## Background
An operator places welding cells in small fabrication shops, charges by the welded metre, and repairs the machines at its own cost. It needs a floor-mounted six-axis welding robot arm, complete with wire feeder, collision sensor and torch, for frames and brackets clamped on a table. It will take 400 a year. The controller and welding source stand apart and are bought separately.

## Goals
- Carry 6 kg at the tool flange, and up to 10 kg of wire-feeding equipment on the arm.
- Bring the wrist centre at least 1.2 m out from the vertical turning axis, at any height from 0.3 to 0.9 m above the floor, through at least 280° around it.
- Turn the three main axes at 150°/s or more and the three wrist axes at 250°/s or more.
- Return to a taught point within ±0.1 mm.
- Let a fitter replace any motor on site without separating the main joints, and find that axis's zero again without measuring equipment.
- Hold its pose when power fails.
- Survive a runaway into the end of any axis's travel without broken castings or leads.
- Cost the operator no more than €10,000, feeder, sensor and torch included.

## Constraints
- Floor plates in the cells have four M16 threads on a 260 mm square.
- The tool flange follows ISO 9409-1-40-4-M6.
- The complete arm weighs no more than 180 kg.
- Supply: 220 V single phase, 3 kVA.
- Protection: IP54, among spatter and grinding dust.
- The feeder weighs 4.6 kg. The air-cooled 350 A torch has a Euro connector and a 28 mm cable, which shops change often.
- Welding current must stay out of the arm's bearings, motors and encoders.

# The design

## How long the arm must be
I number the axes J1 to J6 from the floor. The shoulder, J2, sits 140 mm ahead of J1 and 440 mm up. The hardest point, 1.2 m out and 0.9 m high, is then √(1,060² + 460²) = 1,156 mm from it. A chain of just that length would reach it dead straight, where a small move of the torch asks for very fast joints. I take 605 mm for the lower arm, 150 mm of elbow offset and 680 mm of forearm: 605 + √(150² + 680²) = 1,301 mm. At the hardest point the elbow is still 55° from straight.

## What the weight asks of each joint
With 6 kg held 200 mm from J5, that axis needs 6 × 9.81 × 0.2 = 11.8 N m. Stretched level, I estimate 400 N m at J2 and 138 N m at J3, feeder included. The other 5.4 kg of the feeding allowance, taken 170 mm ahead of J3, adds about 5.4 × 9.81 × 0.775 = 41 N m at J2 and 9 N m at J3.

| Axis | Motor | Ratio | Needed, N m | Rated / peak, N m | Speed |
|---|---|---|---|---|---|
| J1 | 1.5 kW | 105 | acceleration only | 412 / 1,029 | 170°/s |
| J2 | 1.5 kW | 101 | 441 | 578 / 1,730 | 175°/s |
| J3 | 750 W | 121 | 147 | 167 / 412 | 185°/s |
| J4 | 200 W | 75 with its belt | 11.8 | 21 / 44 | 330°/s |
| J5 | 100 W | 100 | 11.8 | 16 / 37 | 360°/s |
| J6 | 100 W | 50 | 5.9, load 100 mm off axis | 7 / 23 | 600°/s |

J2 is limited by its motor: 7.16 × 101 × 0.8 = 578 N m. J5 is at its motor's speed limit: 360 × 100 / 6 = 6,000 rpm.

## Gears with little play
At 1.44 m, one arcminute is 0.42 mm. A planetary gear with three arcminutes of play could leave the torch 1.3 mm loose, so it can't hold ±0.1 mm. J1 to J3 get cycloidal reducers and J4 to J6 strain-wave units. Each contains its output bearing, so the main joints need no others if J1's bears J2's reaction, up to 1,730 N m, which its supplier must confirm.

## One lower arm, beside the turret
A forked lower arm would be stiffer sideways, but needs a second bearing at each end and encloses the motors. A single arm on the right leaves the J2 motor open on the left. The price is a sideways moment: some 35 kg of elbow, forearm and payload, centred about 92 mm from the J2 reducer's seat, make 35 × 9.81 × 0.092 = 32 N m. J1's peak can add 1,029 N m; the reducer's bearings take about 2,150 N m.

The J3 motor sits in the elbow, on its axis. Driving J3 from the shoulder through a linkage would save 3.1 × 9.81 × 0.605 = 18 N m at J2, but adds rods and bearings that wear.

## Castings for 400 a year
Die-casting tools for pieces this large would not pay back within the price at 400 a year, and welded boxes need jigging and straightening one by one. The structure is therefore sand-cast and milled. Base and turret are ductile iron: it is cheap, and its weight sits low. The castings from the lower arm outward are A356 aluminium, because J2 lifts them.

The lower arm's narrowest hollow section is about 84 × 78 mm outside and 68 × 62 mm inside, a section modulus of about 50 cm³. Even the full J2 peak of 1,730 N m gives about 35 MPa there; A356-T6 yields at about 165 MPa. The temper has still to be specified, and fatigue at the hubs worked out. Covers, plates and brackets are mostly laser-cut steel, which needs no tooling.

## A wrist driven from nearby
Three motors behind the elbow would need nested shafts through the whole forearm. Instead, the J4 motor stands beside the elbow and drives a hollow reducer by belt. A steel sleeve carries the torque forward to the forearm through a ribbed tube, where a 6812 bearing supports it. The J5 and J6 motors lie across the forearm, with a belt under each side cover, and load J3 with only 2 × 0.62 × 9.81 × 0.5 = 6 N m. J6 is reached through a shaft on the J5 axis and a mitre pair, so moving J5 also turns J6 a little, and the controller must correct it.

## Keeping 350 A in the torch
The torch cable is 28 mm across and the J4 unit's bore is 19 mm. A larger hollow wrist would protect the cable, but costs more and makes each cable change a strip-down. I leave the cable outside, in an arch from the feeder on the elbow over a stay to the torch.

A phenolic adapter 22 mm thick separates sensor and flange; the heads of its flange screws end 8.4 mm short of the sensor's face. Glass-fibre feet and bushes insulate the feeder from its steel bracket.

## Leads across turning joints
At J1 the leads lie loose in two spring carriers that fold on a 65 mm radius inside the drum. At J2 the harness swings behind the shoulder in a conduit. J4 twists the shortest wrist lead, 650 mm long, by 180 / 0.65 = 277° a metre. A jacketed cable for 180° a metre won't do, so these are greased twisted cores in loose braid.

## Ends of travel
The J1 stop is a 28 mm steel pin under the turret. The drive's peak puts 1,029 / 0.112 = 9.2 kN on it; I estimate that it yields at 12 kN, so in a crash it should bend before the iron breaks, though at full speed the force reaches 21 kN. J2 has a polyurethane buffer for each end of its travel on a horn of the turret; the drive's peak puts 1,730 / 0.123 = 14 kN on it. J3 has buffers on a steel plate. J4 to J6 have no hard stop. Each needs a buffered one that acts while the leads and torch cable still have slack; its strength, and the travel it costs, have to be worked out.

## Building and repairing it
The turret, with the J1 reducer, hangs over the base while the leads are clamped, and is then lowered. The hoist alone must not hold it over the fitter's hands: a stand has to carry both the base, open below for its screws, and the raised turret, which in a repair still bears the whole arm. That need is missed until the stand's frame, its hold on the turret and its footing against tipping have been worked out. J2's drive, lower arm, elbow and J4 tube follow. The wrist is built on a bench and joined to the sleeve; then come the harness's junction, wrist motors, connector panel, feeder and torch.

Each motor leaves by its own screws or plate. The arm must be propped first, because the brake leaves with the motor. Since a prop can slip, the zero pins of J2 and J3 also lock these joints. The 441 and 147 N m above put 441 / 0.1215 = 3.6 kN and 147 / 0.0856 = 1.7 kN on them, across gaps of 25 and 21 mm, which bends the pins with about 45 and 18 N m. At 6 mm across J2's would see some 2,100 MPa and give way; at 10 mm it sees about 460 MPa, or twice that in a sudden slip, and hardened steel yields above 1,500 MPa. Both pins come with the arm, each with a spring clip that keeps it from sliding out. To reach the holes, the fitter hangs the forearm in a sling from a hoist, just behind the wrist motors, releases the brake and swings the joint to its zero. A sling at the elbow would not do: it pulls in line with J3, and with J2 too once the lower arm stands upright at its zero. If a failed brake won't release, sling and prop must both stay until the new motor is in.

Pins set the zeros of J2, J3 and J4; engraved marks set J1, J5 and J6.

## Check against the brief
- **6 kg and 10 kg:** to be tested. By estimate the static needs lie within the ratings. J3 has the least margin: 147 of 167 N m stretched level, and less with the forearm pitched down, because the feeder sits high above J3. That worst pitch has to be worked out; beyond 167 N m, J3 needs a larger reducer.
- **Reach:** met, 1,357 mm at 0.9 m height and more lower down, through 330°. The torch cable narrows the wrist's ranges.
- **Speed:** met, 170°/s at the slowest main axis and 330°/s at the slowest wrist axis, but to be tested at J2 with a full load under the 3 kVA cap.
- **±0.1 mm:** to be tested.
- **Motor change:** met at J2 to J6; pins lock J2 and J3, unless a failed brake keeps the joint from its zero. To be tested at J1, whose motor must rise past the J2 motor's plug with hardly any room.
- **Zero without instruments:** pins set it at J2 to J4, but their fit has to be specified: 0.01 mm of play at J2's is 0.11 mm at full reach. To be tested at J1, J5 and J6, where marks are read by eye; 0.1 mm misread at J1 is 0.8 mm there, so it probably needs a pin too.
- **Holding pose:** all six motors have brakes; J2's must hold 441 / 101 = 4.4 N m, to be checked with the motor's maker and tested.
- **Runaway:** to be tested at J1 to J3, once the strength of the J1 lug, J2 horn and J3 plate in a crash has been worked out. Missed at J4 to J6, where only the controller prevents wound-up leads.
- **Price:** not costed; quotes must be gathered before release. Sand castings, laser-cut plates, the outside torch cable and shared motors and covers serve it.
- **Floor and flange patterns:** met, 260 mm square and ISO 9409-1-40-4-M6.
- **Mass:** to be tested, about 160 kg by estimate.
- **3 kVA:** to be tested. The motors add up to 4.15 kW, so they can't all run at rated power together. The arm's data sheet must therefore make it a condition for any controller that it keeps the whole draw, its own and the brakes' included, within 3 kVA. That may slow moves of several axes at once, and J2 even alone: lifting the stretched arm at 150°/s takes 441 × 2.62 / 0.8 = 1,444 W from its motor, before losses and acceleration.
- **IP54:** to be tested. The felt strip at J1 is the weakest seal. The harness's conduit and braid still need materials that withstand spatter.
- **Welding current:** insulated at feeder and torch; to be tested.

The worst repair is at J1. Its leads and stop pin are reached only by lifting the turret, whose six M12 screws are under the base, so the robot must leave the floor. The reducers' grease volumes and the J5 unit's sizes need checking against the suppliers' sheets.

The model below still lacks the wrist stops and the stand, and both hold up its release. It also leaves out the two loose lock pins and their clips.

design.py (build123d, millimetres) builds the pieces and their assembly, and ends with product, the parts list, where each made piece names the folder of its shop programs. Its other words: bodies: what moves as one, the first standing still; joins: how the copies of a body hold; joints: a tree, each at 0 in the pose drawn; couples: gears, screws, belts and cables; cables: drawn only; order: each copy with the way it comes from, and how far; show: about six seconds of the product at work; stands: false if it is held, hung or bolted down; mounted: what a wall, door or bench holds; part_of: the larger machine; yearly: how many are made in a year; spec: the ratings, loads, sizes and flows of such a product; drives: what moves each axis; tools: tool points with their payload. Part 1 of 5:

FILE: design.py
"""Six-axis arc welding robot, 6 kg, with wire feeder, collision sensor and torch. It faces -y; the motors are on +x."""

import math
from collections import namedtuple
from functools import cache

from build123d import *


# ---------------------------------------------------------------- axes and pose
SHOULDER_OUT, SHOULDER_UP = 140, 440
ARM_LENGTH, ELBOW_OFFSET, FOREARM_LENGTH = 605, 150, 680
LEAN, RISE, DROP, TWIST = 46, 20.5, 84, 6  # lower arm back, forearm up, wrist down, flange round
FEEDER_TILT = 12

GROUND = Location()
ARM = Pos(0, -SHOULDER_OUT, SHOULDER_UP) * Rot(-LEAN, 0, 0)
ELBOW = ARM * Pos(0, 0, ARM_LENGTH) * Rot(LEAN - RISE, 0, 0)
FORE = ELBOW * Pos(0, 0, ELBOW_OFFSET)
HEAD = FORE * Pos(0, -FOREARM_LENGTH, 0) * Rot(DROP - 90, 0, 0)
TOOL = HEAD * Rot(0, 0, TWIST)
FEED = FORE * Rot(-FEEDER_TILT, 0, 0)

# ---------------------------------------------------------------- standards
DRAFT, STOCK = 1.2, 3  # on castings
LEAD_IN = 0.5
EDGE_BREAK = 0.3  # on the cut edges that a hand meets; on the large castings it is left to the programs
PILOT_PLAY = 0.04  # off the diameter of every spigot
TIGHT = 0.005  # interference of a bearing's seats: k5 on a shaft, M6 in a housing
EASY = 0.01  # play of a bearing ring that floats: g6 on a shaft, H7 in a housing
DOWEL_TIGHT, DOWEL_PLAY = 0.01, 0.02  # a dowel's pressed end is reamed under size, its free end over
PIN_STEP = 2  # a diamond pin's shank is so much thinner than its head
PITCH = {3: 0.5, 4: 0.7, 5: 0.8, 6: 1, 8: 1.25, 10: 1.5, 12: 1.75, 16: 2}
CLEAR = {3: 3.4, 4: 4.5, 5: 5.5, 6: 6.6, 8: 9, 10: 11, 12: 13.5, 16: 18}
TAP_DRILL = {3: 2.5, 4: 3.3, 5: 4.2, 6: 5, 8: 6.8, 10: 8.5, 12: 10.2, 16: 14}
CAP_HEAD = {3: (5.5, 2.5), 4: (7, 3), 5: (8.5, 4), 6: (10, 5), 8: (13, 6), 10: (16, 8), 12: (18, 10), 16: (24, 14)}  # head, key
BUTTON_HEAD = {3: (5.7, 1.65, 2), 4: (7.6, 2.2, 2.5), 5: (9.5, 2.75, 3), 6: (10.5, 3.3, 4)}  # head, height, key
WASHER = {6: (6.4, 12, 1.6), 8: (8.4, 16, 1.6), 12: (13, 24, 2.5)}  # ISO 7089: bore, outside, thickness
DRILL_POINT = 0.182  # of the diameter, 140 degrees
ADD, CUT, KEEP = Mode.ADD, Mode.SUBTRACT, Mode.INTERSECT
O = (0, 0)

# Places across an axis are (y, z) for X, (x, z) for Y and (x, y) for Z. "way" is the side that a face looks to.
Holes = namedtuple("Holes", "axis way face points kind d depth through sink", defaults=(False, None))
Seat = namedtuple("Seat", "axis way face centre steps led", defaults=((0,),))  # steps: (diameter, the place along the axis where it ends); led: those with a lead-in
Via = namedtuple("Via", "u v")  # a point that an arc passes through
Strip = namedtuple("Strip", "start heading legs thick radius x0 x1 holes")  # legs: (flat, bend after it); holes: (leg, along, x, d)


def polar(r, angle, centre=(0, 0)):
    return centre[0] + r * math.cos(math.radians(angle)), centre[1] + r * math.sin(math.radians(angle))


def ring(circle, count, start=0.0, centre=(0, 0)):
    return [polar(circle / 2, start + 360 * k / count, centre) for k in range(count)]


def grid(us, vs):
    return [(u, v) for u in us for v in vs]


def box(u0, u1, v0, v1, r=0):
    return [(u0, v0, r), (u1, v0, r), (u1, v1, r), (u0, v1, r)]


def sector(r0, r1, a0, a1):
    mid = (a0 + a1) / 2
    return [polar(r0, a0), polar(r1, a0), Via(*polar(r1, mid)), polar(r1, a1), polar(r0, a1), Via(*polar(r0, mid))]


def arc_slot(r0, r1, a0, a1):
    """A curved slot between two radii, the centres of its round ends at two angles."""
    mid, half, middle = (r0 + r1) / 2, (r1 - r0) / 2, (a0 + a1) / 2
    return [polar(r0, a0), Via(*polar(half, a0 - 90, polar(mid, a0))), polar(r1, a0), Via(*polar(r1, middle)), polar(r1, a1), Via(*polar(half, a1 + 90, polar(mid, a1))), polar(r0, a1), Via(*polar(r0, middle))]


def radial(angle, r0, r1, half, r=0):
    """A rib along a radius."""
    return [(*polar(v, angle + 90, polar(u, angle)), r) for u, v, _ in box(r0, r1, -half, half)]


def xyz(axis, u, v, w):
    return Vector({"X": (w, u, v), "Y": (u, w, v), "Z": (u, v, w)}[axis])


def along(axis, way, u, v, w):
    """A place whose z points along an axis, one way or the other."""
    return Plane(xyz(axis, u, v, w), x_dir=xyz(axis, 1, 0, 0), z_dir=xyz(axis, 0, 0, way)).location


def on_draft(start, x, at, angle):
    """A place at x on a flank that is drafted from x = start toward -x, where it passes through at (y, z) and looks to that angle."""
    y, z = polar((x - start) * math.tan(math.radians(DRAFT)), angle, at)
    return Pos(x, y, z) * Rot(angle - 90, 0, 0) * Rot(0, -DRAFT, 0)


# ---------------------------------------------------------------- bought drives
# Servo motors: z = 0 at the flange's face, the shaft toward +z; stack, brake and length are where each section ends.
Motor = namedtuple("Motor", "frame flange pilot pilot_h circle screw shaft shaft_l stack brake length cap key")
MOTOR_130 = Motor(130, 12, 110, 5, 145, 8, 22, 55, 88, 124, 164, 68, 8)
MOTOR_80 = Motor(80, 8, 70, 3, 90, 6, 19, 35, 92, 118, 151, 64, 6)
MOTOR_60 = Motor(60, 7, 50, 3, 70, 4, 14, 30, 44, 68, 88, 52, 5)
MOTOR_40 = Motor(40, 5, 30, 2.5, 46, 4, 8, 25, 50, 75, 95, 38, 0)
FLAT = 0.5  # depth of a set screw's flat

# Cycloidal reducers: z = 0 at the case's seat, the output toward +z. case_ring and out_ring are the bores of their O-rings, both inside the screws' circles.
Cycloid = namedtuple("Cycloid", "d flange circle screw count pilot pilot_l nose nose_d out_z out_d out_circle out_screw dowel hub_d hub_l gear_d gear_l gear_screw case_ring out_ring")
RV_J1 = Cycloid(190, 24, 175, 8, 16, 160, 20, 42, 158, 52, 135, 96, 12, 10, 120, 24, 24, 113, 6, 147, 62)
RV_J2 = Cycloid(222, 18, 204, 8, 16, 190, 16, 28, 186, 38, 160, 110, 12, 10, 120, 46, 24, 113, 6, 172, 75)
RV_J3 = Cycloid(145, 16, 134, 6, 16, 124, 22, 24, 118, 32, 105, 66, 8, 8, 84, 33, 16, 80, 5, 112, 40)
# Grease fills 80 to 90% of each reducer and its room: 1000 g at J1 and at J2, 200 g at J3. J2 is first filled by its drain and J3 by its outlet, with the nipple out and uppermost
Cord = namedtuple("Cord", "d deep wide")  # an O-ring's section and its groove
CORD, THIN_CORD = Cord(2.5, 1.9, 3.4), Cord(1.5, 1.15, 2.1)
MOTOR_CORD = {MOTOR_130: CORD, MOTOR_80: THIN_CORD}
RECESS = 5  # depth of the pilot that takes a cycloidal reducer's output


def motor_seat(m, axis, face, centre, deep):
    """The bore for a motor's pilot, with a recess at its mouth for the O-ring that lies round the pilot."""
    cord = MOTOR_CORD[m]
    return Seat(axis, 1, face, centre, [(m.pilot + 2 * cord.wide, face - cord.deep), (m.pilot, face - deep)], (1,) if cord is CORD else ())


# ---------------------------------------------------------------- base
FOOT_SQUARE, FOOT_BOLTS, FOOT_SIDE, FOOT_H, FOOT_PAD = 300, 260, 90, 32, 36
DRUM_R, DRUM_H, DRUM_WALL = 164, 166, 9
BOX_HALF, BOX_BACK, BOX_UNDER, BOX_SHOULDER, BOX_TOP, BOX_WALL = 105, 252, 12, 142, 152, 7
BOX_MOUTH = box(-84, 84, 169, 238, 6)
BOX_WINDOW = box(-84, 84, 34, 132, 10)
ENTRY, ENTRY_Y = (-55, 55, 28, 104), (146, 164)  # the cables' way from the box into the drum
HOSE_D, HOSE_Z = 8, 68  # the J1 grease drain
LEAD_D, ENCODER_LEAD_D = 7, 5  # every cable that flexes at J1 or J2 is one of these thin, loose leads
SQUARE = grid((-1, 1), (-1, 1))  # the places of four leads in a bundle
ENTRY_AT, ENTRY_PITCH = (32, 42), 12  # the middle of each bundle in the cable entry, and the pitch of its holes
TURRET_UNDER = 168
PEDESTAL_R, PEDESTAL_UNDER = 77, 95
J1_OUT = TURRET_UNDER - RV_J1.out_z
# The J1 stop is a steel pin under the turret, whose buffer meets a lug on the pedestal 1.6 degrees past each end of the range. It bears the drive's peak torque (9 kN) and yields
# at 12 kN; a crash at full speed, reach and load (280 J) bends it 12 degrees at 21 kN, and J1 stands by 175 degrees. It is then renewed
STOP_R, STOP_ANGLE, STOP_D, STOP_TIGHT, STOP_SOCKET, STOP_TIP, STOP_END = 112, 135, 28, 0.05, 45, 22, 95
BUFFER_D, BUFFER_H = 32, 24
STOP_LUG, STOP_BUTTRESS, STOP_LUG_R = 20, 32, 124  # the lug's thickness at the buffer and below it, and its reach
FLOOR_HOLES = Holes("Z", 1, FOOT_PAD, grid(*[(-FOOT_BOLTS / 2, FOOT_BOLTS / 2)] * 2), "drill", CLEAR[16], FOOT_PAD, True)
RELIEF_R, RELIEF, DRUM_FLOOR = 144, 6, 18  # the base stands on its rim and feet
DRAINS = Holes("Z", -1, RELIEF, ring(236, 8, 22.5), "drill", 8, DRUM_FLOOR - RELIEF, True)
J1_OUT_SEAT = Seat("Z", 1, J1_OUT + RECESS, (0, 0), [(RV_J1.out_d, J1_OUT)])
J1_OUT_HOLES = Holes("Z", -1, PEDESTAL_UNDER, ring(RV_J1.out_circle, 6, 30), "drill", CLEAR[12], J1_OUT - PEDESTAL_UNDER, True, (20, 2))
J1_DOWEL = Holes("Z", 1, J1_OUT, ring(RV_J1.out_circle, 1), "ream", RV_J1.dowel - PIN_STEP - DOWEL_TIGHT, 12)
J1_DRAIN = Holes("Z", -1, PEDESTAL_UNDER, [O], "tap", 8, J1_OUT - PEDESTAL_UNDER, True)  # spent grease leaves under the reducer
HOSE_HOLE = Holes("Y", 1, PEDESTAL_R + 6, [(0, HOSE_Z)], "drill", HOSE_D + 2, 18, True)
DUST_SEAL = (307, 319, 3)  # bore, outside and free thickness of the felt between drum and turret
# The leads cross J1 in two carriers, folded opposite ways in one track along the drum's wall. Each lies on the floor and under the turret, so it folds on R 65
Carrier = namedtuple("Carrier", "floor fold turret sense leads")  # the angles of its clamps and its fold, the way it leaves the floor clamp, and its leads' sizes
DECK_CARRIER, ARM_CARRIER = Carrier(58, -30, 60, -1, (LEAD_D, ENCODER_LEAD_D, LEAD_D, ENCODER_LEAD_D)), Carrier(122, 263, 175, 1, (LEAD_D,) * 4)
CARRIERS, CARRIER_D, CARRIER_CLAMP_H = (DECK_CARRIER, ARM_CARRIER), 20, 14
TRACK_R, FLOOR_CLAMP_R, TURRET_CLAMP_R = 141, 123, 137
FLOOR_CLAMP_TAPS = Holes("Z", 1, DRUM_FLOOR, [polar(FLOOR_CLAMP_R, c.floor) for c in CARRIERS], "tap", 6, DRUM_FLOOR - RELIEF, True)
ENTRY_HOLES = {c: [(u * ENTRY_PITCH / 2 - c.sense * ENTRY_AT[0], v * ENTRY_PITCH / 2 + ENTRY_AT[1], d) for (u, v), d in zip(SQUARE, c.leads)] for c in CARRIERS}  # x, z and size
BASE_EARTH = Holes("Z", 1, 31, [(64, 205)], "tap", 5, 11)  # its boss is masked bare
LID_STOCK, LID_FACE_R = 2, 162  # the box's top is milled up to this radius
LID_T, PANEL_T = 3, 4
GASKET_T, GASKET_GAP = 1.5, 1.2  # free and squeezed
SPONGE_T, SPONGE_GAP = 3, 2  # the lid's gasket of closed-cell EPDM, free and squeezed
LID_Z, PANEL_Y = BOX_TOP + SPONGE_GAP, BOX_BACK + GASKET_GAP
LID_HALF = BOX_HALF - 7
LID_HOLES = Holes("Z", 1, BOX_TOP, grid((-91, 91), (165, 228)), "tap", 5, 10)
PANEL_HOLES = Holes("Y", 1, BOX_BACK, grid((-92, 92), (28, 83, 138)), "tap", 5, 10)
PANEL = box(-100, 100, 20, 146, 6)
GASKET_APEX = DRUM_R / math.cos(math.radians(30))  # the lid's gasket follows the drum for 30 degrees each way
GASKET_FRONT = GASKET_APEX - LID_HALF * math.tan(math.radians(30))
LID_GASKET = [(-LID_HALF, GASKET_FRONT, 2), (0, GASKET_APEX, DRUM_R), (LID_HALF, GASKET_FRONT, 2), (LID_HALF, BOX_BACK, 4), (-LID_HALF, BOX_BACK, 4)]
Housing = namedtuple("Housing", "x z span")  # of a heavy-duty connector; span: between its screws
SOCKETS = POWER_SOCKET, SIGNAL_SOCKET = Housing(-26, 57, 103), Housing(-26, 109, 83)  # sizes 16B and 10B, so that neither plug fits the other
SOCKET_ROWS, SOCKET_FLANGE_T = 32, 5
EARTH_AT, UNION_AT = (62, 57), (62, 100)  # the earth stud and the J1 grease outlet
BOARD_AT, BOARD_SIZE, BOARD_T, BOARD_SCREWS, STANDOFF_H = (-45, 196), (70, 50), 1.6, (62, 42), 6
BOARD_INPUTS, BOARD_OUTPUT = [(26, 9), (26, -11)], (-26, 0)  # its plugs
CELL_D, CELL_L, CELL_X, CELL_Y = 26, 50, 38, 196  # two ER26500
CELL_PAD = 2  # 3 mm of foam, squeezed
CELL_Z = LID_Z - CELL_PAD - CELL_D / 2
STRAP_STUDS = [(CELL_X + side * 37, CELL_Y) for side in (-1, 1)]
MARK, MARK_T = (18, 6), 0.8  # plates in pairs, whose lines meet at the zeros of J1, J5 and J6
BASE_MARK = (-162, 158)  # y of its pad, z of its middle

# ---------------------------------------------------------------- turret
RIM_R, RIM_TOP, DECK_R, DECK_EDGE, DECK_FRONT, DECK = 176, 202, 150, 262, -128, 268
J2 = (-SHOULDER_OUT, SHOULDER_UP)
HEAD_R, HOOD_WALL, LEG_FOOT = 111, 11, -138
WEB_X, J2_MOTOR_X, J2_CASE_X, LEG_X, HOOD_X, HOOD_FOOT_X = 1.5, 4, -92, -109, 36, 62
MOTOR_ROOM = 68  # the upright stays this far from the J1 axis
J1_PAD, J2_PAD_R, J2_RECESS_R, J2_STEP = box(-62, 62, -62, 62, 22), 86, 115, SHOULDER_UP - 76
TURRET_MARK = (-177, 172)
RIM_PAD, RIM_PAD_TOP = (150, 170, 236, 251), 204  # a flat on the rim, at the upright's foot: its radii and the angles of its round ends
RING_RIBS, TRACK_LEDGE = ((STOP_ANGLE, 10), (240, 7)), (130, 182)  # in the ring for the cables: angle and half width of its ribs, radius and top of the ledge that the carriers roll under
DUCT, DUCT_X, DUCT_WALL = (-118, -14, 204, 294), -192, 7
J1_CASE_SEAT = Seat("Z", -1, TURRET_UNDER, (0, 0), [(RV_J1.pilot, TURRET_UNDER + RV_J1.pilot_l)])
J1_CASE_HOLES = Holes("Z", -1, TURRET_UNDER, ring(RV_J1.circle, RV_J1.count, 11.25), "tap", 8, 18)
J1_MOTOR_SEAT = motor_seat(MOTOR_130, "Z", DECK, O, 26)
J1_MOTOR_HOLES = Holes("Z", 1, DECK, ring(MOTOR_130.circle, 4, 45), "tap", 8, 16)
STOP_SEAT = Seat("Z", -1, TURRET_UNDER, polar(STOP_R, STOP_ANGLE), [(STOP_D, TURRET_UNDER + STOP_SOCKET)])
J2_CASE_SEAT = Seat("X", -1, J2_CASE_X, J2, [(RV_J2.pilot, J2_CASE_X + RV_J2.pilot_l)])
J2_CASE_HOLES = Holes("X", -1, J2_CASE_X, ring(RV_J2.circle, RV_J2.count, 11.25, J2), "tap", 8, 16)
J2_MOTOR_SEAT = motor_seat(MOTOR_130, "X", J2_MOTOR_X, J2, 28)
J2_MOTOR_HOLES = Holes("X", 1, J2_MOTOR_X, ring(MOTOR_130.circle, 4, 45, J2), "tap", 8, 16)
J2_NIPPLE = Holes("Z", 1, SHOULDER_UP + HEAD_R + 0.5, [(-34, -SHOULDER_OUT)], "tap", 6, 18, True)
J2_DRAIN = Holes("X", 1, J2_MOTOR_X, [(-SHOULDER_OUT, SHOULDER_UP - 76)], "tap", 8, 28, True)
J1_NIPPLE = Holes("Z", 1, DECK - 1, [(0, 78)], "tap", 6, 24, True)
J1_VENT = J1_NIPPLE._replace(points=[(-72, 14)])  # lets the air out at the first filling
TURRET_CLAMP_TAPS = Holes("Z", -1, TURRET_UNDER, [polar(TURRET_CLAMP_R, c.turret) for c in CARRIERS], "tap", 6, 8)
# The J2 stop is a horn on the duct with a buffer at each end; a lug on the lower arm meets each 2 degrees past the range
J2_RANGE, LUG_ANGLE, LUG_R, LUG_X = (-75, 135), 39, 134, (-127, -157)
J2_BUFFER_D, J2_BUFFER_L, J2_BUFFER_R, HORN_X = 30, 22, 123, (-104, -155)
HORN_ENDS = [(180 - LUG_ANGLE + J2_RANGE[1] + 2, -90), (LUG_ANGLE + J2_RANGE[0] - 2, 90)]  # the angle of a buffer's tip, and the way it looks from there
HORN_SEATS = [polar(-J2_BUFFER_L - 1, angle + turn, polar(J2_BUFFER_R, angle, J2)) for angle, turn in HORN_ENDS]
J2_BUFFERS = [on_draft(HORN_X[0], sum(LUG_X) / 2, at, angle + turn) for at, (angle, turn) in zip(HORN_SEATS, HORN_ENDS)]
BUFFER_TAP = Holes("Z", 1, 0, [O], "tap", 8, 12)
# A 10 mm pin, pushed from the arm's outer side through its rear eye and the turret's lug, sets the J2 zero and locks J2 while its motor is off. Through the front eye a 6 mm pin enters a hole in the upright at 120 degrees forward, as a check.
LOCK_D = 10  # of the pins that lock J2 and J3
ARM_EYES, ARM_EYE_X, ARM_EYE_R = grid((-77, 77), (94,)), -117, 11
ZERO_LUG = (J2[0] + ARM_EYES[1][0], J2[1] + ARM_EYES[1][1])
ZERO_LUG_HOLE = Holes("X", -1, J2_CASE_X, [ZERO_LUG], "ream", LOCK_D, 32, True)
CHECK_HOLE = Holes("X", -1, LEG_X, [polar(ARM_EYES[0][0], 120, polar(ARM_EYES[0][1], 210, J2))], "ream", 6, 10)
# Three lifting eyes stand round the centre of mass
EYE_ANGLE = -13
EYE_HOLES = Holes("Z", 1, DECK, [polar(122, EYE_ANGLE), polar(122, STOP_ANGLE)], "tap", 10, 20)
EYE_BOSS = 28  # each eye's collar seats on a milled face
EYE_PAD_X, EYE_PAD_Y, EYE_PAD_HALF, EYE_STEP_X = -150, -66, 17, -162  # the pad on the duct, and where its milled seat begins
DUCT_EYE = Holes("Z", 1, 301, [(-178, EYE_PAD_Y)], "tap", 10, 20, True)
PLATE, PLATE_T, PLATE_WINDOW = (92, 147, -4, 100), 8, (105, 136, 10, 81)
PLATE_HOLES = Holes("Z", 1, DECK, [polar(141.5, 0), polar(141.5, 48), polar(141.5, 95), polar(99, 95), polar(99, 0)], "tap", 5, 10)
GLANDS = [polar(122, a) for a in (10, 24, 40)]
CONDUIT_AT = polar(120, 76)
DUCT_HOLES = Holes("X", -1, DUCT_X, grid((DUCT[0] + 10, DUCT[1] - 10), (DUCT[2] + 10, DUCT[3] - 10)), "tap", 5, 10)
DUCT_MID = ((DUCT[0] + DUCT[1]) / 2, (DUCT[2] + DUCT[3]) / 2)
HARNESS_D, CONDUIT_D, HARNESS_THREAD = 18, 25, 32  # the sleeve round the arm's four leads, their conduit at J2, and its gland's thread
GLAND_OUT, GLAND_BEND, GLAND_REACH = 42, 28, 40  # the gland's outlet from the cover, its bend, and how far it reaches to the rear

# ---------------------------------------------------------------- lower arm: along z, inner face, outer face, half width
ARM_ROWS = [(0, -127, -156, 88), (40, -127, -178, 83), (80, -126, -203, 73), (115, -124, -208, 63), (170, -115, -203, 51), (235, -103, -191, 43), (300, -92, -176, 39),
            (380, -80, -164, 39), (465, -74, -156, 43), (535, -71, -146, 50), (ARM_LENGTH, -70, -124, 57)]
ARM_ROOM = [(45, -152, -172, 38), (80, -150, -190, 48), (115, -143, -199, 50), (170, -124, -195, 43), (235, -111, -183, 35), (300, -100, -168, 31),
            (380, -88, -156, 31), (465, -82, -148, 35), (530, -86, -137, 34), (580, -88, -116, 26)]
ARM_EDGE, ARM_CROWN = 8, 0.07  # the core is crowned like the outer face, so that this wall is even
J3 = (0, ARM_LENGTH)
J2_OUT_X = J2_CASE_X - RV_J2.out_z
J3_CASE_X = -38
J3_OUT_X = J3_CASE_X - RV_J3.out_z
ARM_POCKETS = [((0, 0), 70, J2_OUT_X - 21), (J3, 44, J3_OUT_X - 18)]  # centre, radius, floor
J2_OUT_SEAT = Seat("X", 1, J2_OUT_X + RECESS, (0, 0), [(RV_J2.out_d, J2_OUT_X)])
J3_OUT_SEAT = Seat("X", 1, J3_OUT_X + RECESS, J3, [(RV_J3.out_d, J3_OUT_X)])
J2_OUT_HOLES = Holes("X", -1, ARM_POCKETS[0][2], ring(RV_J2.out_circle, 6, 30), "drill", CLEAR[12], 21, True, (25, 2))
J3_OUT_HOLES = Holes("X", -1, ARM_POCKETS[1][2], ring(RV_J3.out_circle, 6, 30, J3), "drill", CLEAR[8], 18, True, (17, 2))
J2_DOWEL = Holes("X", 1, J2_OUT_X, ring(RV_J2.out_circle, 1), "ream", RV_J2.dowel - PIN_STEP - DOWEL_TIGHT, 12)
J3_DOWEL = Holes("X", 1, J3_OUT_X, ring(RV_J3.out_circle, 1, 0, J3), "ream", RV_J3.dowel - PIN_STEP - DOWEL_TIGHT, 10)
ARM_WELL = (30, 7)  # diameter and depth of the grease well in the middle of each hub
ARM_OUTLETS = [Holes("X", -1, floor, [centre], "tap", 8, out - ARM_WELL[1] - floor, True) for (centre, _, floor), out in zip(ARM_POCKETS, (J2_OUT_X, J3_OUT_X))]  # for spent grease
ARM_CLIP_TAP = Holes("X", -1, ARM_POCKETS[0][2], [(30, 0)], "tap", 6, 11, False, (13, 2))
ELBOW_EXIT_TAP = ARM_CLIP_TAP._replace(face=ARM_POCKETS[1][2], points=[polar(20, 300, J3)])
ARM_EARTH = Holes("X", -1, ARM_POCKETS[0][2], [(0, -30)], "tap", 5, 13, False, (13, 2))  # its seat is masked bare
HARNESS_CLIP_H, CONDUIT_CLIP_H = 30, 50  # from the foot of a clip to the middle of the harness
ARM_PAD_X = -43  # the pad meets the J3 buffers
ZERO_PIN = (-10, -85)  # a 10 mm pin through the elbow's lug and the arm's pad sets the J3 zero and locks J3
ARM_EYE_HOLES = [Holes("X", 1, ARM_EYE_X, [at], "ream", d, ARM_EYE_X - LUG_X[1], True) for at, d in zip(ARM_EYES, (6, LOCK_D))]  # front, rear
ARM_PAD_HOLE = Holes("X", 1, ARM_PAD_X, [(ZERO_PIN[0], ARM_LENGTH + ZERO_PIN[1])], "ream", LOCK_D, 10)

# ---------------------------------------------------------------- elbow
BARREL_R, BARREL_END, J3_MOTOR_X, MOTOR_WELL, J3_PAD_R = 73, 79, 30, 57, 50
J4 = (0, ELBOW_OFFSET)
CASING_R, CASING_FRONT, CASING_BACK, CASING_ROOM, NECK_X = 58, -112, 40, 47, (-36, 42)
J4_CASE_Y, J4_D, J4_CIRCLE, J4_BODY_D, J4_FLANGE, J4_OUT_Y = -84, 80, 71, 60, 16, -109  # size 17 hollow strain wave unit
J4_OUT_PILOT, J4_OUT_CIRCLE, J4_HOLLOW, J4_SHAFT, J4_SHAFT_END = 46, 36, 19, 26, -14
TUBE_SCREWS = [polar(49, 90 * k + a) for k in range(4) for a in (30, 60)]
J3_CASE_SEAT = Seat("X", -1, J3_CASE_X, (0, 0), [(RV_J3.pilot, J3_CASE_X + RV_J3.pilot_l)])
J3_CASE_HOLES = Holes("X", -1, J3_CASE_X, ring(RV_J3.circle, RV_J3.count, 11.25), "tap", 6, 16)
J3_MOTOR_SEAT = motor_seat(MOTOR_80, "X", J3_MOTOR_X, O, 22)
J3_MOTOR_HOLES = Holes("X", 1, J3_MOTOR_X, ring(MOTOR_80.circle, 4, 45), "tap", 6, 14)
ELBOW_LUG_X = (-22, 3)
ELBOW_LUG_HOLE = Holes("X", -1, ELBOW_LUG_X[0], [ZERO_PIN], "ream", LOCK_D, ELBOW_LUG_X[1] - ELBOW_LUG_X[0], True)
J3_STOP_ANGLE, J3_STOP_T, J3_STOP_R, J3_STOP_TAB, J3_BUFFER_T = 135, 5, 86, (29, 24), 12  # the stop plate, its tab in degrees each way, and the buffers, which the arm's pad meets 3 degrees past the range
J3_STOP_HOLES = Holes("Z", 1, J3_STOP_T, [polar(RV_J3.circle / 2, k * 180 / RV_J3.count) for k in (-3, -1, 1, 3)], "drill", CLEAR[6], J3_STOP_T, True)
J3_PLUG = Holes("Y", 1, BARREL_R, [(-3, 0)], "tap", 6, BARREL_R - 42, True, (12, 2))
WELL_DRAIN = Holes("Z", -1, -BARREL_R, [(J3_MOTOR_X + 4, 0)], "drill", 8, BARREL_R - MOTOR_WELL + 4, True)
J4_SEAT = Seat("Y", -1, CASING_FRONT, J4, [(J4_D, J4_CASE_Y), (J4_BODY_D + 2, J4_CASE_Y + 18)])
J4_CASE_HOLES = Holes("Y", -1, J4_CASE_Y, ring(J4_CIRCLE, 8, 22.5, J4), "tap", 4, 11)
TUBE_HOLES = Holes("Y", -1, CASING_FRONT, [(u, v + ELBOW_OFFSET) for u, v in TUBE_SCREWS], "tap", 5, 11)
BACK_HOLES = Holes("Y", 1, CASING_BACK, ring(105, 4, 45, J4), "tap", 4, 10)
BRACKET_HOLES = Holes("Z", 1, ELBOW_OFFSET + CASING_R, grid((-42, -26, 26, 42), (27,)), "tap", 6, 14)
BELT_BOX, BELT_BOX_HALF, BELT_BOX_END, BELT_ROOM = (-48, -14), 44, 128, 29
J4_MOTOR_X, J4_BELT_Y, J4_BELT_W, J4_PLATE_T = 92, -32, 10, 4
PLATE_TRAVEL = 3  # a motor's plate slides so far to tension its belt
BELT_WINDOW = box(J4_BELT_Y - 10, J4_BELT_Y + 12, ELBOW_OFFSET - BELT_ROOM - 1, ELBOW_OFFSET + BELT_ROOM + 1, 7)
BELT_WALL, BELT_PORT = 5, box(J4_BELT_Y - 10, J4_BELT_Y + 12, 2 - BELT_ROOM, BELT_ROOM - 2, 7)  # the belt box's inner wall, which the motor plate overlaps, and the belt's way through it
BELT_BOX_SCREWS = [(-38, side * 36.5) for side in (-1, 1)]
BELT_BOX_TAPS = Holes("X", 1, CASING_R, [(u, v + ELBOW_OFFSET) for u, v in BELT_BOX_SCREWS], "tap", 5, 12)
BELT_BOX_HOLES = Holes("X", 1, BELT_BOX_END, BELT_BOX_SCREWS, "drill", CLEAR[5], BELT_BOX_END - CASING_R, True, (9.5, 30))
J4_PLATE_HOLES = Holes("Y", 1, BELT_BOX[1], grid((J4_MOTOR_X - 15, J4_MOTOR_X + 15), (-36.5, 36.5)), "tap", 4, 10)
HOOD_Y, HOOD_END, HOOD_T = BELT_BOX[1] + J4_PLATE_T, 83, 2.2  # the J4 motor's cover
HOOD_TAPS = Holes("Y", 1, HOOD_Y, grid((BELT_BOX_END - 4.5,), (-39.5, 39.5)), "tap", 3, J4_PLATE_T, True)
HOOD_SIDE_TAP = Holes("X", 1, BELT_BOX_END, [(BELT_BOX[1] - 5, 0)], "tap", 4, 7, True)
JUNCTION_HOLE, JUNCTION_CIRCLE, BACK_T = 56, 79, 4  # for a 60-way connector of shell size 55

# HTD pulleys: teeth, outside diameter, and the groove's depth, bottom radius and tip radius
Pulley = namedtuple("Pulley", "teeth d deep bottom tip")
HTD_5M, HTD_3M = (2.16, 1.6, 0.48), (1.28, 0.91, 0.3)
PULLEY_J4, PULLEY_J4_MOTOR, PULLEY_WRIST = Pulley(36, 56.2, *HTD_5M), Pulley(24, 37.1, *HTD_5M), Pulley(24, 22.2, *HTD_3M)

# ---------------------------------------------------------------- forearm, from the J4 axis above the elbow
TUBE_R, TUBE_BORE, TUBE_FLANGE_R, TUBE_FLANGE, RIB_W, RIB_R = 43, 35, 57, 11, 10, 53
TUBE_RIM_R = TUBE_FLANGE_R + 2.5  # the flange as cast: its rim is turned with the spigot, and the bearing's seat is bored true to it
COLLAR_R, COLLAR_Y = 55, (-222, -246)
J4_BEARING, J4_BEARING_Y = (60, 78, 10), -224  # 6812; its inner ring floats on the sleeve, 1 short of the shoulder
SLEEVE_SEAT, SLEEVE_SHOULDER = J4_BEARING[0] - EASY, J4_BEARING_Y - J4_BEARING[2] - 1
J4_SEAL, J4_SEAL_Y = (68, 82, 7), -238
TUBE_SEAT = Seat("Y", -1, COLLAR_Y[1], (0, 0), [(J4_SEAL[1], J4_SEAL_Y), (J4_BEARING[1] - TIGHT, J4_BEARING_Y)], (0, 1))
TUBE_FLANGE_HOLES = Holes("Y", 1, CASING_FRONT, TUBE_SCREWS, "drill", CLEAR[5], TUBE_FLANGE, True)
TUBE_KEY_HOLES = Holes("Y", -1, COLLAR_Y[1], TUBE_SCREWS, "drill", 9, COLLAR_Y[0] - COLLAR_Y[1] + 2, True)  # the screws pass them on the driver's bit
SLEEVE_Y, SLEEVE_FLANGE, SLEEVE_BORE, SLEEVE_WALL, SLEEVE_PILOT, GUIDE_D, GUIDE_SEAT = -256, 9, 48, 9, 56, 17, 17.03
SLEEVE_TAPS = Holes("Y", -1, SLEEVE_Y, TUBE_SCREWS, "tap", 5, SLEEVE_FLANGE, True)
SLEEVE_HOLES = Holes("Y", 1, J4_OUT_Y, ring(J4_OUT_CIRCLE, 6, 30), "drill", CLEAR[4], SLEEVE_WALL, True)
SLEEVE_DOWEL = Holes("Y", -1, SLEEVE_Y, [polar(49, 45)], "ream", 4 - DOWEL_TIGHT, SLEEVE_FLANGE, True)
J4_OUT_DOWEL = Holes("Y", 1, J4_OUT_Y, ring(J4_OUT_CIRCLE, 1), "ream", 4 - DOWEL_TIGHT, SLEEVE_WALL, True)
J4_ZERO = [polar(49, 135)]  # a 4 mm pin through the forearm's and the sleeve's flanges into the collar sets the J4 zero
SLEEVE_ZERO, TUBE_ZERO = Holes("Y", -1, SLEEVE_Y, J4_ZERO, "ream", 4, SLEEVE_FLANGE, True), Holes("Y", -1, COLLAR_Y[1], J4_ZERO, "ream", 4, COLLAR_Y[0] - COLLAR_Y[1], True)
FORE_R, FORE_BORE, FORE_FLANGE = 40, 32, 10
FORK_R, FORK_HALF, FORK_GAP, FORK_THROAT, FORK_BACK = 43, 56, 39, -582, -433
BAY_R, BAY_X, FORK_INSIDE = 30, 48, 40
J5 = (-FOREARM_LENGTH, 0)
J5_MOTOR_Y, J6_MOTOR_Y = J5[0] + 156, J5[0] + 214.5  # belts 384-3M and 501-3M
MOTOR_WINDOW = box(J5_MOTOR_Y - 36, J6_MOTOR_Y + 34, -21.5, 21.5, 4)
FORE_HOLES = Holes("Y", 1, SLEEVE_Y, TUBE_SCREWS, "drill", CLEAR[5], FORE_FLANGE, True)
FORE_DOWEL = Holes("Y", 1, SLEEVE_Y, SLEEVE_DOWEL.points, "ream", 4 + DOWEL_PLAY, 5)
FORE_ZERO = Holes("Y", 1, SLEEVE_Y, J4_ZERO, "drill", CLEAR[4], FORE_FLANGE, True)
FORK_MARK = (-45, FORK_R + 0.5)  # x and z of the J5 mark's pad
COVER_SCREW_R, COVER_FLANGE, COVER_H, COVER_DOME_R, COVER_WALL = 37, 5, 29, 38, 5
COVER_MID = (J5[0] + FORK_BACK) / 2
COVER_HALF = (FORK_BACK - J5[0]) / 2
COVER_SCREWS = [(side * (COVER_HALF + COVER_SCREW_R), 0) for side in (-1, 1)] + grid((-86, 0, 86), (-COVER_SCREW_R, COVER_SCREW_R))
COVER_HOLES = Holes("Z", 1, COVER_H, COVER_SCREWS, "drill", CLEAR[4], COVER_H, True, (9, COVER_H - COVER_FLANGE))
COVER_TAPS = {side: Holes("X", side, side * FORK_HALF, [(COVER_MID + u, v) for u, v in COVER_SCREWS], "tap", 4, 9) for side in (-1, 1)}
WRIST_PLATE_T, WRIST_PLATE_SCREWS = 4, [(-13, 25.5), (13, 25.5), (0, -25.5)]
WRIST_MOTOR_Y = {-1: J5_MOTOR_Y, 1: J6_MOTOR_Y}
WRIST_PLATE_TAPS = {side: Holes("X", side, side * BAY_X, [(y + u, side * v) for u, v in WRIST_PLATE_SCREWS], "tap", 4, BAY_X - FORK_INSIDE, True) for side, y in WRIST_MOTOR_Y.items()}
WRIST_BELT_X, WRIST_BELT_W, PULLEY_X = 65.5, 9, 53

# ---------------------------------------------------------------- wrist
WRIST_R, WRIST_HALF, NOSE_R, NOSE_Z = 39, 38, 36.5, -57
# The J5 reducer is a flat size 17 unit with its crossed roller bearing (CSD-17-2UH: 62 x 26.5). It goes in whole through the fork's cheek, on its cap.
J5_D, J5_LENGTH, J5_CIRCLE, J5_PILOT, J5_PILOT_L, J5_PITCH_D, J5_WAVE_D = 62, 26.5, 56, 48, 2, 43.2, 42
J5_OUT_D, J5_OUT_X, J5_OUT_CIRCLE, J5_WALL = 40, -20, 23, 5
J5_BACK = J5_LENGTH - J5_OUT_X
CAP_R, CAP_FLAT, CAP_FLANGE, CAP_CIRCLE, CAP_BOSS, CAP_BEARINGS = 38.5, 32.5, 4.5, 70, 27, (45, 59)  # the flat clears the cover's front screw
J5_BEARING, SMALL_BEARING, J6_BEARING = (30, 47, 9), (8, 19, 6), (10, 26, 8)  # 6906, 698, 6000, all with rubber seals; the 698 is pressed on both rings, so its clearance is C3
SHIM = (22, 25.8, 0.5)  # behind the J6 shaft's bearings, picked for 0.02 to 0.05 of end play; the mitre gear passes its bore
HEAD_MARK = (-31, -WRIST_R - 0.5)  # x and y of the J5 mark's pad
HEAD_RIDGE_AT, HEAD_RIDGE_R, HEAD_RIDGE_X = polar(WRIST_R - 3.8, 216), 5, (5, 30)  # a low ridge along the barrel's front, each side of the nose
J5_SEAT = Seat("X", -1, -BAY_X, J5, [(J5_D, -FORK_GAP)])
J5_BEARING_SEAT = Seat("X", 1, BAY_X, J5, [(J5_BEARING[1] + EASY, FORK_GAP)])
J5_CAP_TAPS = Holes("X", -1, -BAY_X, ring(CAP_CIRCLE, 5, 0, J5), "tap", 3, BAY_X - FORK_GAP, True)
JOURNAL_X, JOURNAL_D, JOURNAL_PILOT, JOURNAL_FLANGE = 28, 46, 32, 5
J5_OUT_SEAT = Seat("X", -1, -WRIST_HALF, (0, 0), [(J5_D + 2, J5_OUT_X - 2), (J5_OUT_D, J5_OUT_X)])
JOURNAL_SEAT = Seat("X", 1, WRIST_HALF, (0, 0), [(JOURNAL_D + 1, JOURNAL_X), (JOURNAL_PILOT, J5_OUT_X + J5_WALL)])
J5_OUT_HOLES = Holes("X", -1, J5_OUT_X, ring(J5_OUT_CIRCLE, 6), "drill", CLEAR[4], J5_WALL, True)
J5_OUT_DOWEL = Holes("X", -1, J5_OUT_X, [polar(13, 90)], "ream", 4 - DOWEL_TIGHT, J5_WALL, True)
HEAD_PORTS = [Holes("Y", way, way * WRIST_R, [at], "tap", 6, 26, True, (8, 2)) for way, at in ((-1, (15, -6)), (1, (-8, 0)))]  # grease for the mitre gears, in and out
JOURNAL_TAPS = Holes("X", 1, JOURNAL_X, ring(39, 4, 45), "tap", 3, 8)
MITRE_TEETH, MITRE_MODULE, MITRE_BACK, MITRE_BORE = 20, 1, 20, 6
SHAFT_SEAT = MITRE_BACK + 1  # where the first bearing behind a mitre gear begins
J6_PILOT, J6_PILOT_L, J6_CIRCLE, J6_FLANGE, J6_BODY_D, J6_OUT_Z, J6_OUT_CIRCLE, J6_OUT_PILOT = 48, 10, 65, 7, 58, -83, 17, 11
J6_PILOT_GAP = 0.3  # under the pilot's end, so that the unit seats on its flange alone
J6_SEAT = Seat("Z", -1, NOSE_Z, (0, 0), [(J6_PILOT, NOSE_Z + J6_PILOT_L + J6_PILOT_GAP), (J6_BEARING[1] + EASY, SHIM[2] - SHAFT_SEAT), (22.5, -8)], (0, 1))
J6_BODY_R, J6_MARK_Z = J6_BODY_D / 2 - 0.7, (-78.5, -93)  # the J6 marks on the reducer and on the flange
J6_CASE_HOLES = Holes("Z", -1, NOSE_Z, ring(J6_CIRCLE, 8, 22.5), "tap", 4, 11)

# Tool flange to ISO 9409-1-40-4-M6.
FLANGE_Z, FLANGE_D, FLANGE_T, FLANGE_RECESS, FLANGE_DEPTH = -98, 50, 10, 25, 6
FLANGE_HUB = 33
FLANGE_TAPS = Holes("Z", -1, FLANGE_Z, ring(40, 4, 45), "tap", 6, FLANGE_T, True)
FLANGE_DOWEL = Holes("Z", -1, FLANGE_Z, ring(40, 1, 90), "ream", 6, FLANGE_T, True)
FLANGE_HOLES = Holes("Z", -1, FLANGE_Z + FLANGE_DEPTH, ring(J6_OUT_CIRCLE, 6, 30), "drill", CLEAR[4], J6_OUT_Z - FLANGE_Z - FLANGE_DEPTH, True, (7.5, 4.2))  # the heads lie under the recess
J6_OUT_DOWEL = Holes("Z", 1, J6_OUT_Z, [(13, 0)], "ream", 4 - DOWEL_TIGHT, 5)

# ---------------------------------------------------------------- torch and feeder
ADAPTER_D, SENSOR_Z, SENSOR_D, SENSOR_END, SENSOR_SPIGOT, SPIGOT_L, STEM_D = 64, -120, 64, -169, 24, 5, 16
ADAPTER_HOLES = Holes("Z", -1, SENSOR_Z, FLANGE_TAPS.points, "drill", CLEAR[6], FLANGE_Z - SENSOR_Z, True, (13, FLANGE_Z - SENSOR_Z - 6))
ADAPTER_DOWEL = Holes("Z", 1, FLANGE_Z, FLANGE_DOWEL.points, "ream", 6 + DOWEL_PLAY, 4.5)  # blind, so that the dowel stays in the flange
# Four screws through the sensor draw it against the adapter, into steel inserts; its pin clocks it
INSERT_TAPS = Holes("Z", -1, SENSOR_Z, ring(46, 4), "tap", 8, 8)
SENSOR_HOLES = Holes("Z", -1, SENSOR_END, INSERT_TAPS.points, "drill", CLEAR[5], SENSOR_Z - SENSOR_END, True, (9.5, 6))
SENSOR_PIN = Holes("Z", -1, SENSOR_Z, [polar(27.5, 20)], "ream", 4, 5)
HOLDER_HALF, HOLDER_TOP, HOLDER_UNDER, HOLDER_FRONT, STEM_END = 16, -196, -221, -97, -208
HOLDER = [(13, HOLDER_TOP, 2), (-66, HOLDER_TOP, 5), (HOLDER_FRONT, -233, 5), (HOLDER_FRONT, -311, 2), (-70, -311, 2), (-70, -259, 7), (-45, HOLDER_UNDER, 7), (13, HOLDER_UNDER, 2)]
HOLDER_POCKET = [(-52, -203, 3.5), (-63, -203, 3.5), (-90, -236, 3.5), (-90, -272, 3.5), (-78, -272, 3.5), (-78, -256, 3.5), (-52, -217, 3.5)]
STEM_HOLE = Holes("Z", 1, HOLDER_TOP, [(0, 0)], "drill", CLEAR[8], HOLDER_TOP - HOLDER_UNDER, True, (STEM_D, HOLDER_TOP - STEM_END))
STEM_GRIP = Holes("X", 1, HOLDER_HALF, [(0, HOLDER_TOP - 6)], "tap", 6, HOLDER_HALF - STEM_D / 2, True)
HOLDER_HOLES = Holes("X", 1, HOLDER_HALF, [(-89, -282), (-79, -293)], "drill", CLEAR[5], 2 * HOLDER_HALF, True, (9.5, 6))
TORCH_Y, TORCH_D, TORCH_TOP, CLAMP_Z, CLAMP_HALF, CLAMP_NOSE, SLIT = -123, 40, -162, (-270, -300), 27, -157, 2
CLAMP = [(CLAMP_HALF, HOLDER_FRONT - 6, 1), (HOLDER_HALF + 4, HOLDER_FRONT, 1), (-HOLDER_HALF, HOLDER_FRONT), (-HOLDER_HALF, -72, 1), (-CLAMP_HALF, -72, 1),
         (-CLAMP_HALF, CLAMP_NOSE + 16, 1), (-14, CLAMP_NOSE, 1), (14, CLAMP_NOSE, 1), (CLAMP_HALF, CLAMP_NOSE + 16, 1)]
CLAMP_TAPS = Holes("X", -1, -CLAMP_HALF, HOLDER_HOLES.points, "tap", 5, CLAMP_HALF - HOLDER_HALF, True)

CLAMP_SCREW = (CLAMP_NOSE + 8, sum(CLAMP_Z) / 2)
CLAMP_SPOT_X, CLAMP_SPOT_R = 16, 5.5  # a flat in the nose's slope, on which the drills start
CLAMP_SPOT = [(CLAMP_NOSE, CLAMP_SCREW[1] + CLAMP_SPOT_R), (CLAMP_SCREW[0], CLAMP_SCREW[1] + CLAMP_SPOT_R), Via(*polar(CLAMP_SPOT_R, 0, CLAMP_SCREW)),
              (CLAMP_SCREW[0], CLAMP_SCREW[1] - CLAMP_SPOT_R), (CLAMP_NOSE, CLAMP_SCREW[1] - CLAMP_SPOT_R)]
CLAMP_HOLE = Holes("X", 1, CLAMP_SPOT_X, [CLAMP_SCREW], "drill", CLEAR[5], CLAMP_SPOT_X - SLIT / 2, True, (9.5, 6))
CLAMP_THREAD = Holes("X", 1, -SLIT / 2, [CLAMP_SCREW], "tap", 5, 12)
NECK_D, NECK_START, NECK_BEND_Z, NECK_BEND, NOZZLE_D, NOZZLE = 16, -336, -420, 14, 22, (22, 96)  # nozzle: from the bend
FEEDER = (-70, 48, -183, -33, 72, 198)
FEEDER_FEET, FOOT_T, BRACKET_T = grid((-48, 30), (-160, -58)), 8, 6
BUSH_D, BUSH_COLLAR = 10, (16, 2)  # the bushes that insulate the feeder's screws from the bracket
EURO_AT, TORCH_CABLE_D = (22, 120), 28
KNEE = (CASING_R + 2 * BRACKET_T) * math.tan(math.radians(FEEDER_TILT / 2))  # from the J3 axis to each end of the bracket's bend
BRACKET = Strip((CASING_BACK, CASING_R), 180, [(CASING_BACK - KNEE, -FEEDER_TILT), (211, 0)], BRACKET_T, BRACKET_T, -62, 52,
                [(0, CASING_BACK - y, x, CLEAR[6]) for x, y in BRACKET_HOLES.points] + [(1, -KNEE - y, x, BUSH_D + 0.3) for x, y in FEEDER_FEET])
STAY_X, STAY_SCREWS = 0, (-194, -210)
STAY = Strip((-186, FEEDER[4] - FOOT_T), 180, [(57, -10), (116, 24), (96, 0)], BRACKET_T, BRACKET_T, STAY_X - 14, STAY_X + 14,
             [(0, -186 - y, STAY_X, CLEAR[6]) for y in STAY_SCREWS] + [(2, 84, STAY_X, CLEAR[8])])
ELBOW_CLIP_AT = (-55, -19)  # holds the harness over the casing, where the lower arm never comes
BRACKET_TAPS = [(1, -KNEE - y, x, 6) for x, y in [*grid([STAY_X], STAY_SCREWS), ELBOW_CLIP_AT]]
CLIP_H = 33  # from the stay to the middle of the torch cable
STRAP = Strip((-43, -1), 0, [(15, -90), (CELL_D + CELL_PAD - 3, 90), (2 * CELL_D - 2, 90), (CELL_D + CELL_PAD - 3, -90), (15, 0)], 1, 1, -12, 12, [(0, 6, 0, CLEAR[4]), (4, 9, 0, CLEAR[4])])


# ================================================================ features
def segments(points):
    """The lines and arcs of a closed outline of corners (u, v), rounded corners (u, v, radius) and Via points."""
    run = []
    for before, here, after in zip(points[-1:] + points[:-1], points, points[1:] + points[:1]):
        p = Vector(*here[:2])
        if isinstance(here, Via):
            run.append((Vector(*before[:2]), p, Vector(*after[:2])))
        elif len(here) == 3 and here[2]:
            a, b = (Vector(*before[:2]) - p).normalized(), (Vector(*after[:2]) - p).normalized()
            half = math.acos(a.dot(b)) / 2
            reach = here[2] / math.tan(half)
            run.append((p + a * reach, p + (a + b).normalized() * (here[2] / math.sin(half) - here[2]), p + b * reach))
        else:
            run.append((p,))
    out = []
    for this, following in zip(run, run[1:] + run[:1]):
        if len(this) == 3:
            out.append(this)
        if (this[-1] - following[0]).length > 1e-6:
            out.append((this[-1], following[0]))
    return out


def face_of(points, place):
    edges = [[place(p.X, p.Y) for p in s] for s in segments(list(points))]
    return Face(Wire([Edge.make_line(*e) if len(e) == 2 else Edge.make_three_point_arc(*e) for e in edges]))


def sketch(axis, w, points):
    return face_of(points, lambda u, v: xyz(axis, u, v, w))


def prism(axis, a, b, points, mode=ADD, draft=0.0):
    """An outline extruded from a to b along an axis; with draft it narrows toward b."""
    face, way = sketch(axis, a, points), xyz(axis, 0, 0, b - a).normalized()
    return extrude(face if face.normal_at().dot(way) > 0 else sketch(axis, a, points[::-1]), abs(b - a), dir=way, taper=draft, mode=mode)


def drafted(axis, parting, a, b, points, edge=0.0, mode=ADD):
    """An outline at a mould's parting that narrows toward a and toward b, its end edges rounded."""
    with BuildPart() as halves:
        for end in (a, b):
            prism(axis, parting, end, points, draft=DRAFT)
        if edge:
            ends = halves.edges().group_by(getattr(Axis, axis))
            fillet(ends[0] + ends[-1], edge)
    add(halves.part, mode=mode)


def skim(axis, way, face, points=box(-900, 900, -900, 900)):
    """Takes a casting's stock off a face."""
    prism(axis, face, face + way * 3 * STOCK, points, CUT)


def turned(axis, centre, points, mode=ADD):
    """A section of (radius, place along the axis) revolved about an axis through centre."""
    section = face_of(points, lambda r, w: xyz(axis, centre[0], centre[1] + r, w))
    return revolve(section, Axis(xyz(axis, *centre, 0), xyz(axis, 0, 0, 1)), mode=mode)


def rod(axis, centre, d, a, b, mode=ADD, bore=0):
    return turned(axis, centre, [(bore / 2, a), (d / 2, a), (d / 2, b), (bore / 2, b)], mode)


def cone(r, a, b):
    """The radius at b of a drafted round that has radius r at a."""
    return r - abs(b - a) * math.tan(math.radians(DRAFT))


def stadium(u0, u1, r):
    return box(u0 - r, u1 + r, -r, r, r)


def circle(r, centre=O):
    return [polar(r, 0, centre), Via(*polar(r, 90, centre)), polar(r, 180, centre), Via(*polar(r, 270, centre))]


def hexagon(across, centre=(0, 0)):
    return ring(across / math.cos(math.pi / 6), 6, 0, centre)


def drilled_depth(holes):
    """How deep the drill's full diameter goes."""
    return holes.depth + (0 if holes.through else {"tap": 2.5 * PITCH.get(holes.d, 0), "ream": 2, "drill": 0}[holes.kind])


def drill_d(holes):
    return {"tap": TAP_DRILL.get(holes.d), "ream": round(holes.d - 0.2, 1), "drill": holes.d}[holes.kind]


def drill(*patterns, frame=GROUND):
    """Patterns of drilled, tapped and reamed holes, with their counterbores."""
    tools = []
    for h in patterns:
        top, core, deep = (3 if h.sink else 0), drill_d(h) / 2, drilled_depth(h)
        section = [(0, top)] + ([(h.sink[0] / 2, top), (h.sink[0] / 2, -h.sink[1]), (h.d / 2, -h.sink[1])] if h.sink else [(h.d / 2, 0)]) + [(h.d / 2, -h.depth)]
        if h.through:
            section += [(0, -h.depth)]
        else:
            section += ([(core, -h.depth), (core, -deep)] if deep > h.depth else []) + [(0, -deep - 2 * core * DRILL_POINT)]
        tool = Solid.revolve(face_of(section, lambda r, w: Vector(r, 0, w)), 360, Axis.Z)
        tools += [tool.moved(frame * along(h.axis, h.way, *p, h.face)) for p in h.points]
    add(tools, mode=CUT)


def bore(*seats):
    """Stepped bores with their lead-ins."""
    for s in seats:
        section, w = [(0, s.face)], s.face
        for k, (d, end) in enumerate(s.steps):
            section += [(d / 2 + LEAD_IN, w), (d / 2, w - s.way * LEAD_IN)] if k in s.led else [(d / 2, w)]
            section += [(d / 2, end)]
            w = end
        turned(s.axis, s.centre, section + [(0, w)], CUT)


def blend(builder, radius, where=lambda p: True):
    """Fillets the edges made by the last feature whose middles satisfy where."""
    fillet([e for e in builder.edges(Select.NEW) if where(e.position_at(0.5))], radius)


def teeth(pulley):
    """The outline of an HTD pulley: round-bottomed grooves that run into the rim through the tip radius."""
    rim, step = pulley.d / 2, 360 / pulley.teeth
    groove, corner, apart = rim - pulley.deep + pulley.bottom, rim - pulley.tip, pulley.bottom + pulley.tip  # the two arcs' centres from the axis, and from each other
    half, points = math.degrees(math.acos((groove ** 2 + corner ** 2 - apart ** 2) / (2 * groove * corner))), []
    for k in range(pulley.teeth):
        flanks = []
        for side in (-1, 1):
            centre, top = (Vector(*polar(r, k * step + side * half)) for r in (corner, rim))
            low = centre + (Vector(*polar(groove, k * step)) - centre) * (pulley.tip / apart)
            mid = centre + (low + top - centre * 2).normalized() * pulley.tip
            flanks.append([(top.X, top.Y), Via(mid.X, mid.Y), (low.X, low.Y)])
        points += [*flanks[0], Via(*polar(rim - pulley.deep, k * step)), *flanks[1][::-1], Via(*polar(rim, (k + 0.5) * step))]
    return points


def strip_legs(strip):
    """For each flat of a bent strip: where its lower face begins, its heading, and the side that the metal lies on."""
    side, (u, v), heading, legs = (1 if strip.heading == 0 else -1), strip.start, strip.heading, []
    for flat, bend in strip.legs:
        legs.append(((u, v), heading, side))
        u, v = polar(flat, heading, (u, v))
        if bend:
            turn = math.copysign(90, bend)
            r = strip.radius + strip.thick * (bend * side > 0)
            u, v = polar(r, heading + bend - turn, polar(r, heading + turn, (u, v)))
            heading += bend
    return legs


def strip_place(strip, leg, distance, x, lift=0.0):
    """A place on a flat of a bent strip, its z out through the upper face."""
    start, heading, side = strip_legs(strip)[leg]
    u, v = polar(lift, heading + 90 * side, polar(distance, heading, start))
    return Plane((x, u, v), x_dir=(1, 0, 0), z_dir=(0, *polar(1, heading + 90 * side))).location


def bent(strip, taps=()):
    """A strip bent about lines along x, with its holes."""
    lower, upper = [], []
    for (start, heading, side), (flat, bend) in zip(strip_legs(strip), strip.legs):
        for line, lift in ((lower, 0), (upper, strip.thick)):
            first = polar(lift, heading + 90 * side, start)
            line += [first, polar(flat, heading, first)]
            if bend:
                turn = math.copysign(90, bend)
                r = strip.radius + (strip.thick - lift if bend * side > 0 else lift)
                line.append(Via(*polar(r, heading + bend / 2 - turn, polar(r, heading + turn, line[-1]))))
    prism("X", strip.x0, strip.x1, lower + upper[::-1])
    add([Solid.make_cylinder(d / 2, strip.thick).moved(strip_place(strip, leg, s, x)) for leg, s, x, d in [*strip.holes, *taps]], mode=CUT)


def even(rows, count):
    """Rows at even steps on curves through the given ones, which never overshoot them."""
    rates = [[(q - p) / (b[0] - a[0]) for p, q in zip(a, b)] for a, b in zip(rows, rows[1:])]
    slopes = [rates[0], *([2 * p * q / (p + q) if p * q > 0 else 0 for p, q in zip(a, b)] for a, b in zip(rates, rates[1:])), rates[-1]]
    out = []
    for i in range(count):
        z = rows[0][0] + (rows[-1][0] - rows[0][0]) * i / (count - 1)
        k = max(j for j in range(len(rows) - 1) if rows[j][0] <= z)
        h = rows[k + 1][0] - rows[k][0]
        t = (z - rows[k][0]) / h
        out.append([(1 + 2 * t) * (1 - t) ** 2 * a + t * (1 - t) ** 2 * h * p + t * t * (3 - 2 * t) * b + t * t * (t - 1) * h * q for a, b, p, q in zip(rows[k], rows[k + 1], slopes[k], slopes[k + 1])])
    return out


# ================================================================ castings: the body with its stock, the cored room, then the machined piece
def mark_pad(y, z):
    wide, high = MARK[0] / 2 + 1, MARK[1] / 2 + 1
    prism("Y", y, y + 4, box(-wide, wide, z - high, z + high, 1))


@cache
def base_body():
    half, inner, top = FOOT_SQUARE / 2 + 0.5, FOOT_SQUARE / 2 - FOOT_SIDE, DRUM_H + STOCK
    with BuildPart() as base:
        turned("Z", O, [(0, -STOCK), (DRUM_R, -STOCK), (cone(DRUM_R, -STOCK, top), top), (0, top)])
        with BuildPart() as feet:
            for sx, sy in grid((-1, 1), (-1, 1)):
                prism("Z", -STOCK, FOOT_H, [(sx * inner, sy * inner, 8), (sx * half, sy * inner, 8), (sx * half, sy * half, 16), (sx * inner, sy * half, 8)], draft=DRAFT)
            fillet(feet.edges().group_by(Axis.Z)[-1], 4)
        blend(base, 3, lambda p: p.Z > 0)
        with BuildPart() as bay:
            prism("Z", BOX_UNDER, BOX_SHOULDER, box(-BOX_HALF, BOX_HALF, 100, BOX_BACK + 7), draft=DRAFT)
            fillet(bay.edges().filter_by(Axis.Y), 3)
            prism("Z", BOX_SHOULDER - 4, BOX_TOP + LID_STOCK, box(-LID_HALF, LID_HALF, 110, BOX_BACK + 8), draft=DRAFT)
            prism("Y", BOX_BACK + STOCK, BOX_BACK + 9, box(-BOX_HALF, BOX_HALF, 0, BOX_TOP + LID_STOCK), CUT)
        for centre in FLOOR_HOLES.points:
            turned("Z", centre, [(0, FOOT_H - 4), (16, FOOT_H - 4), (14, FOOT_PAD), (0, FOOT_PAD)])
        mark_pad(*BASE_MARK)
    return base.part
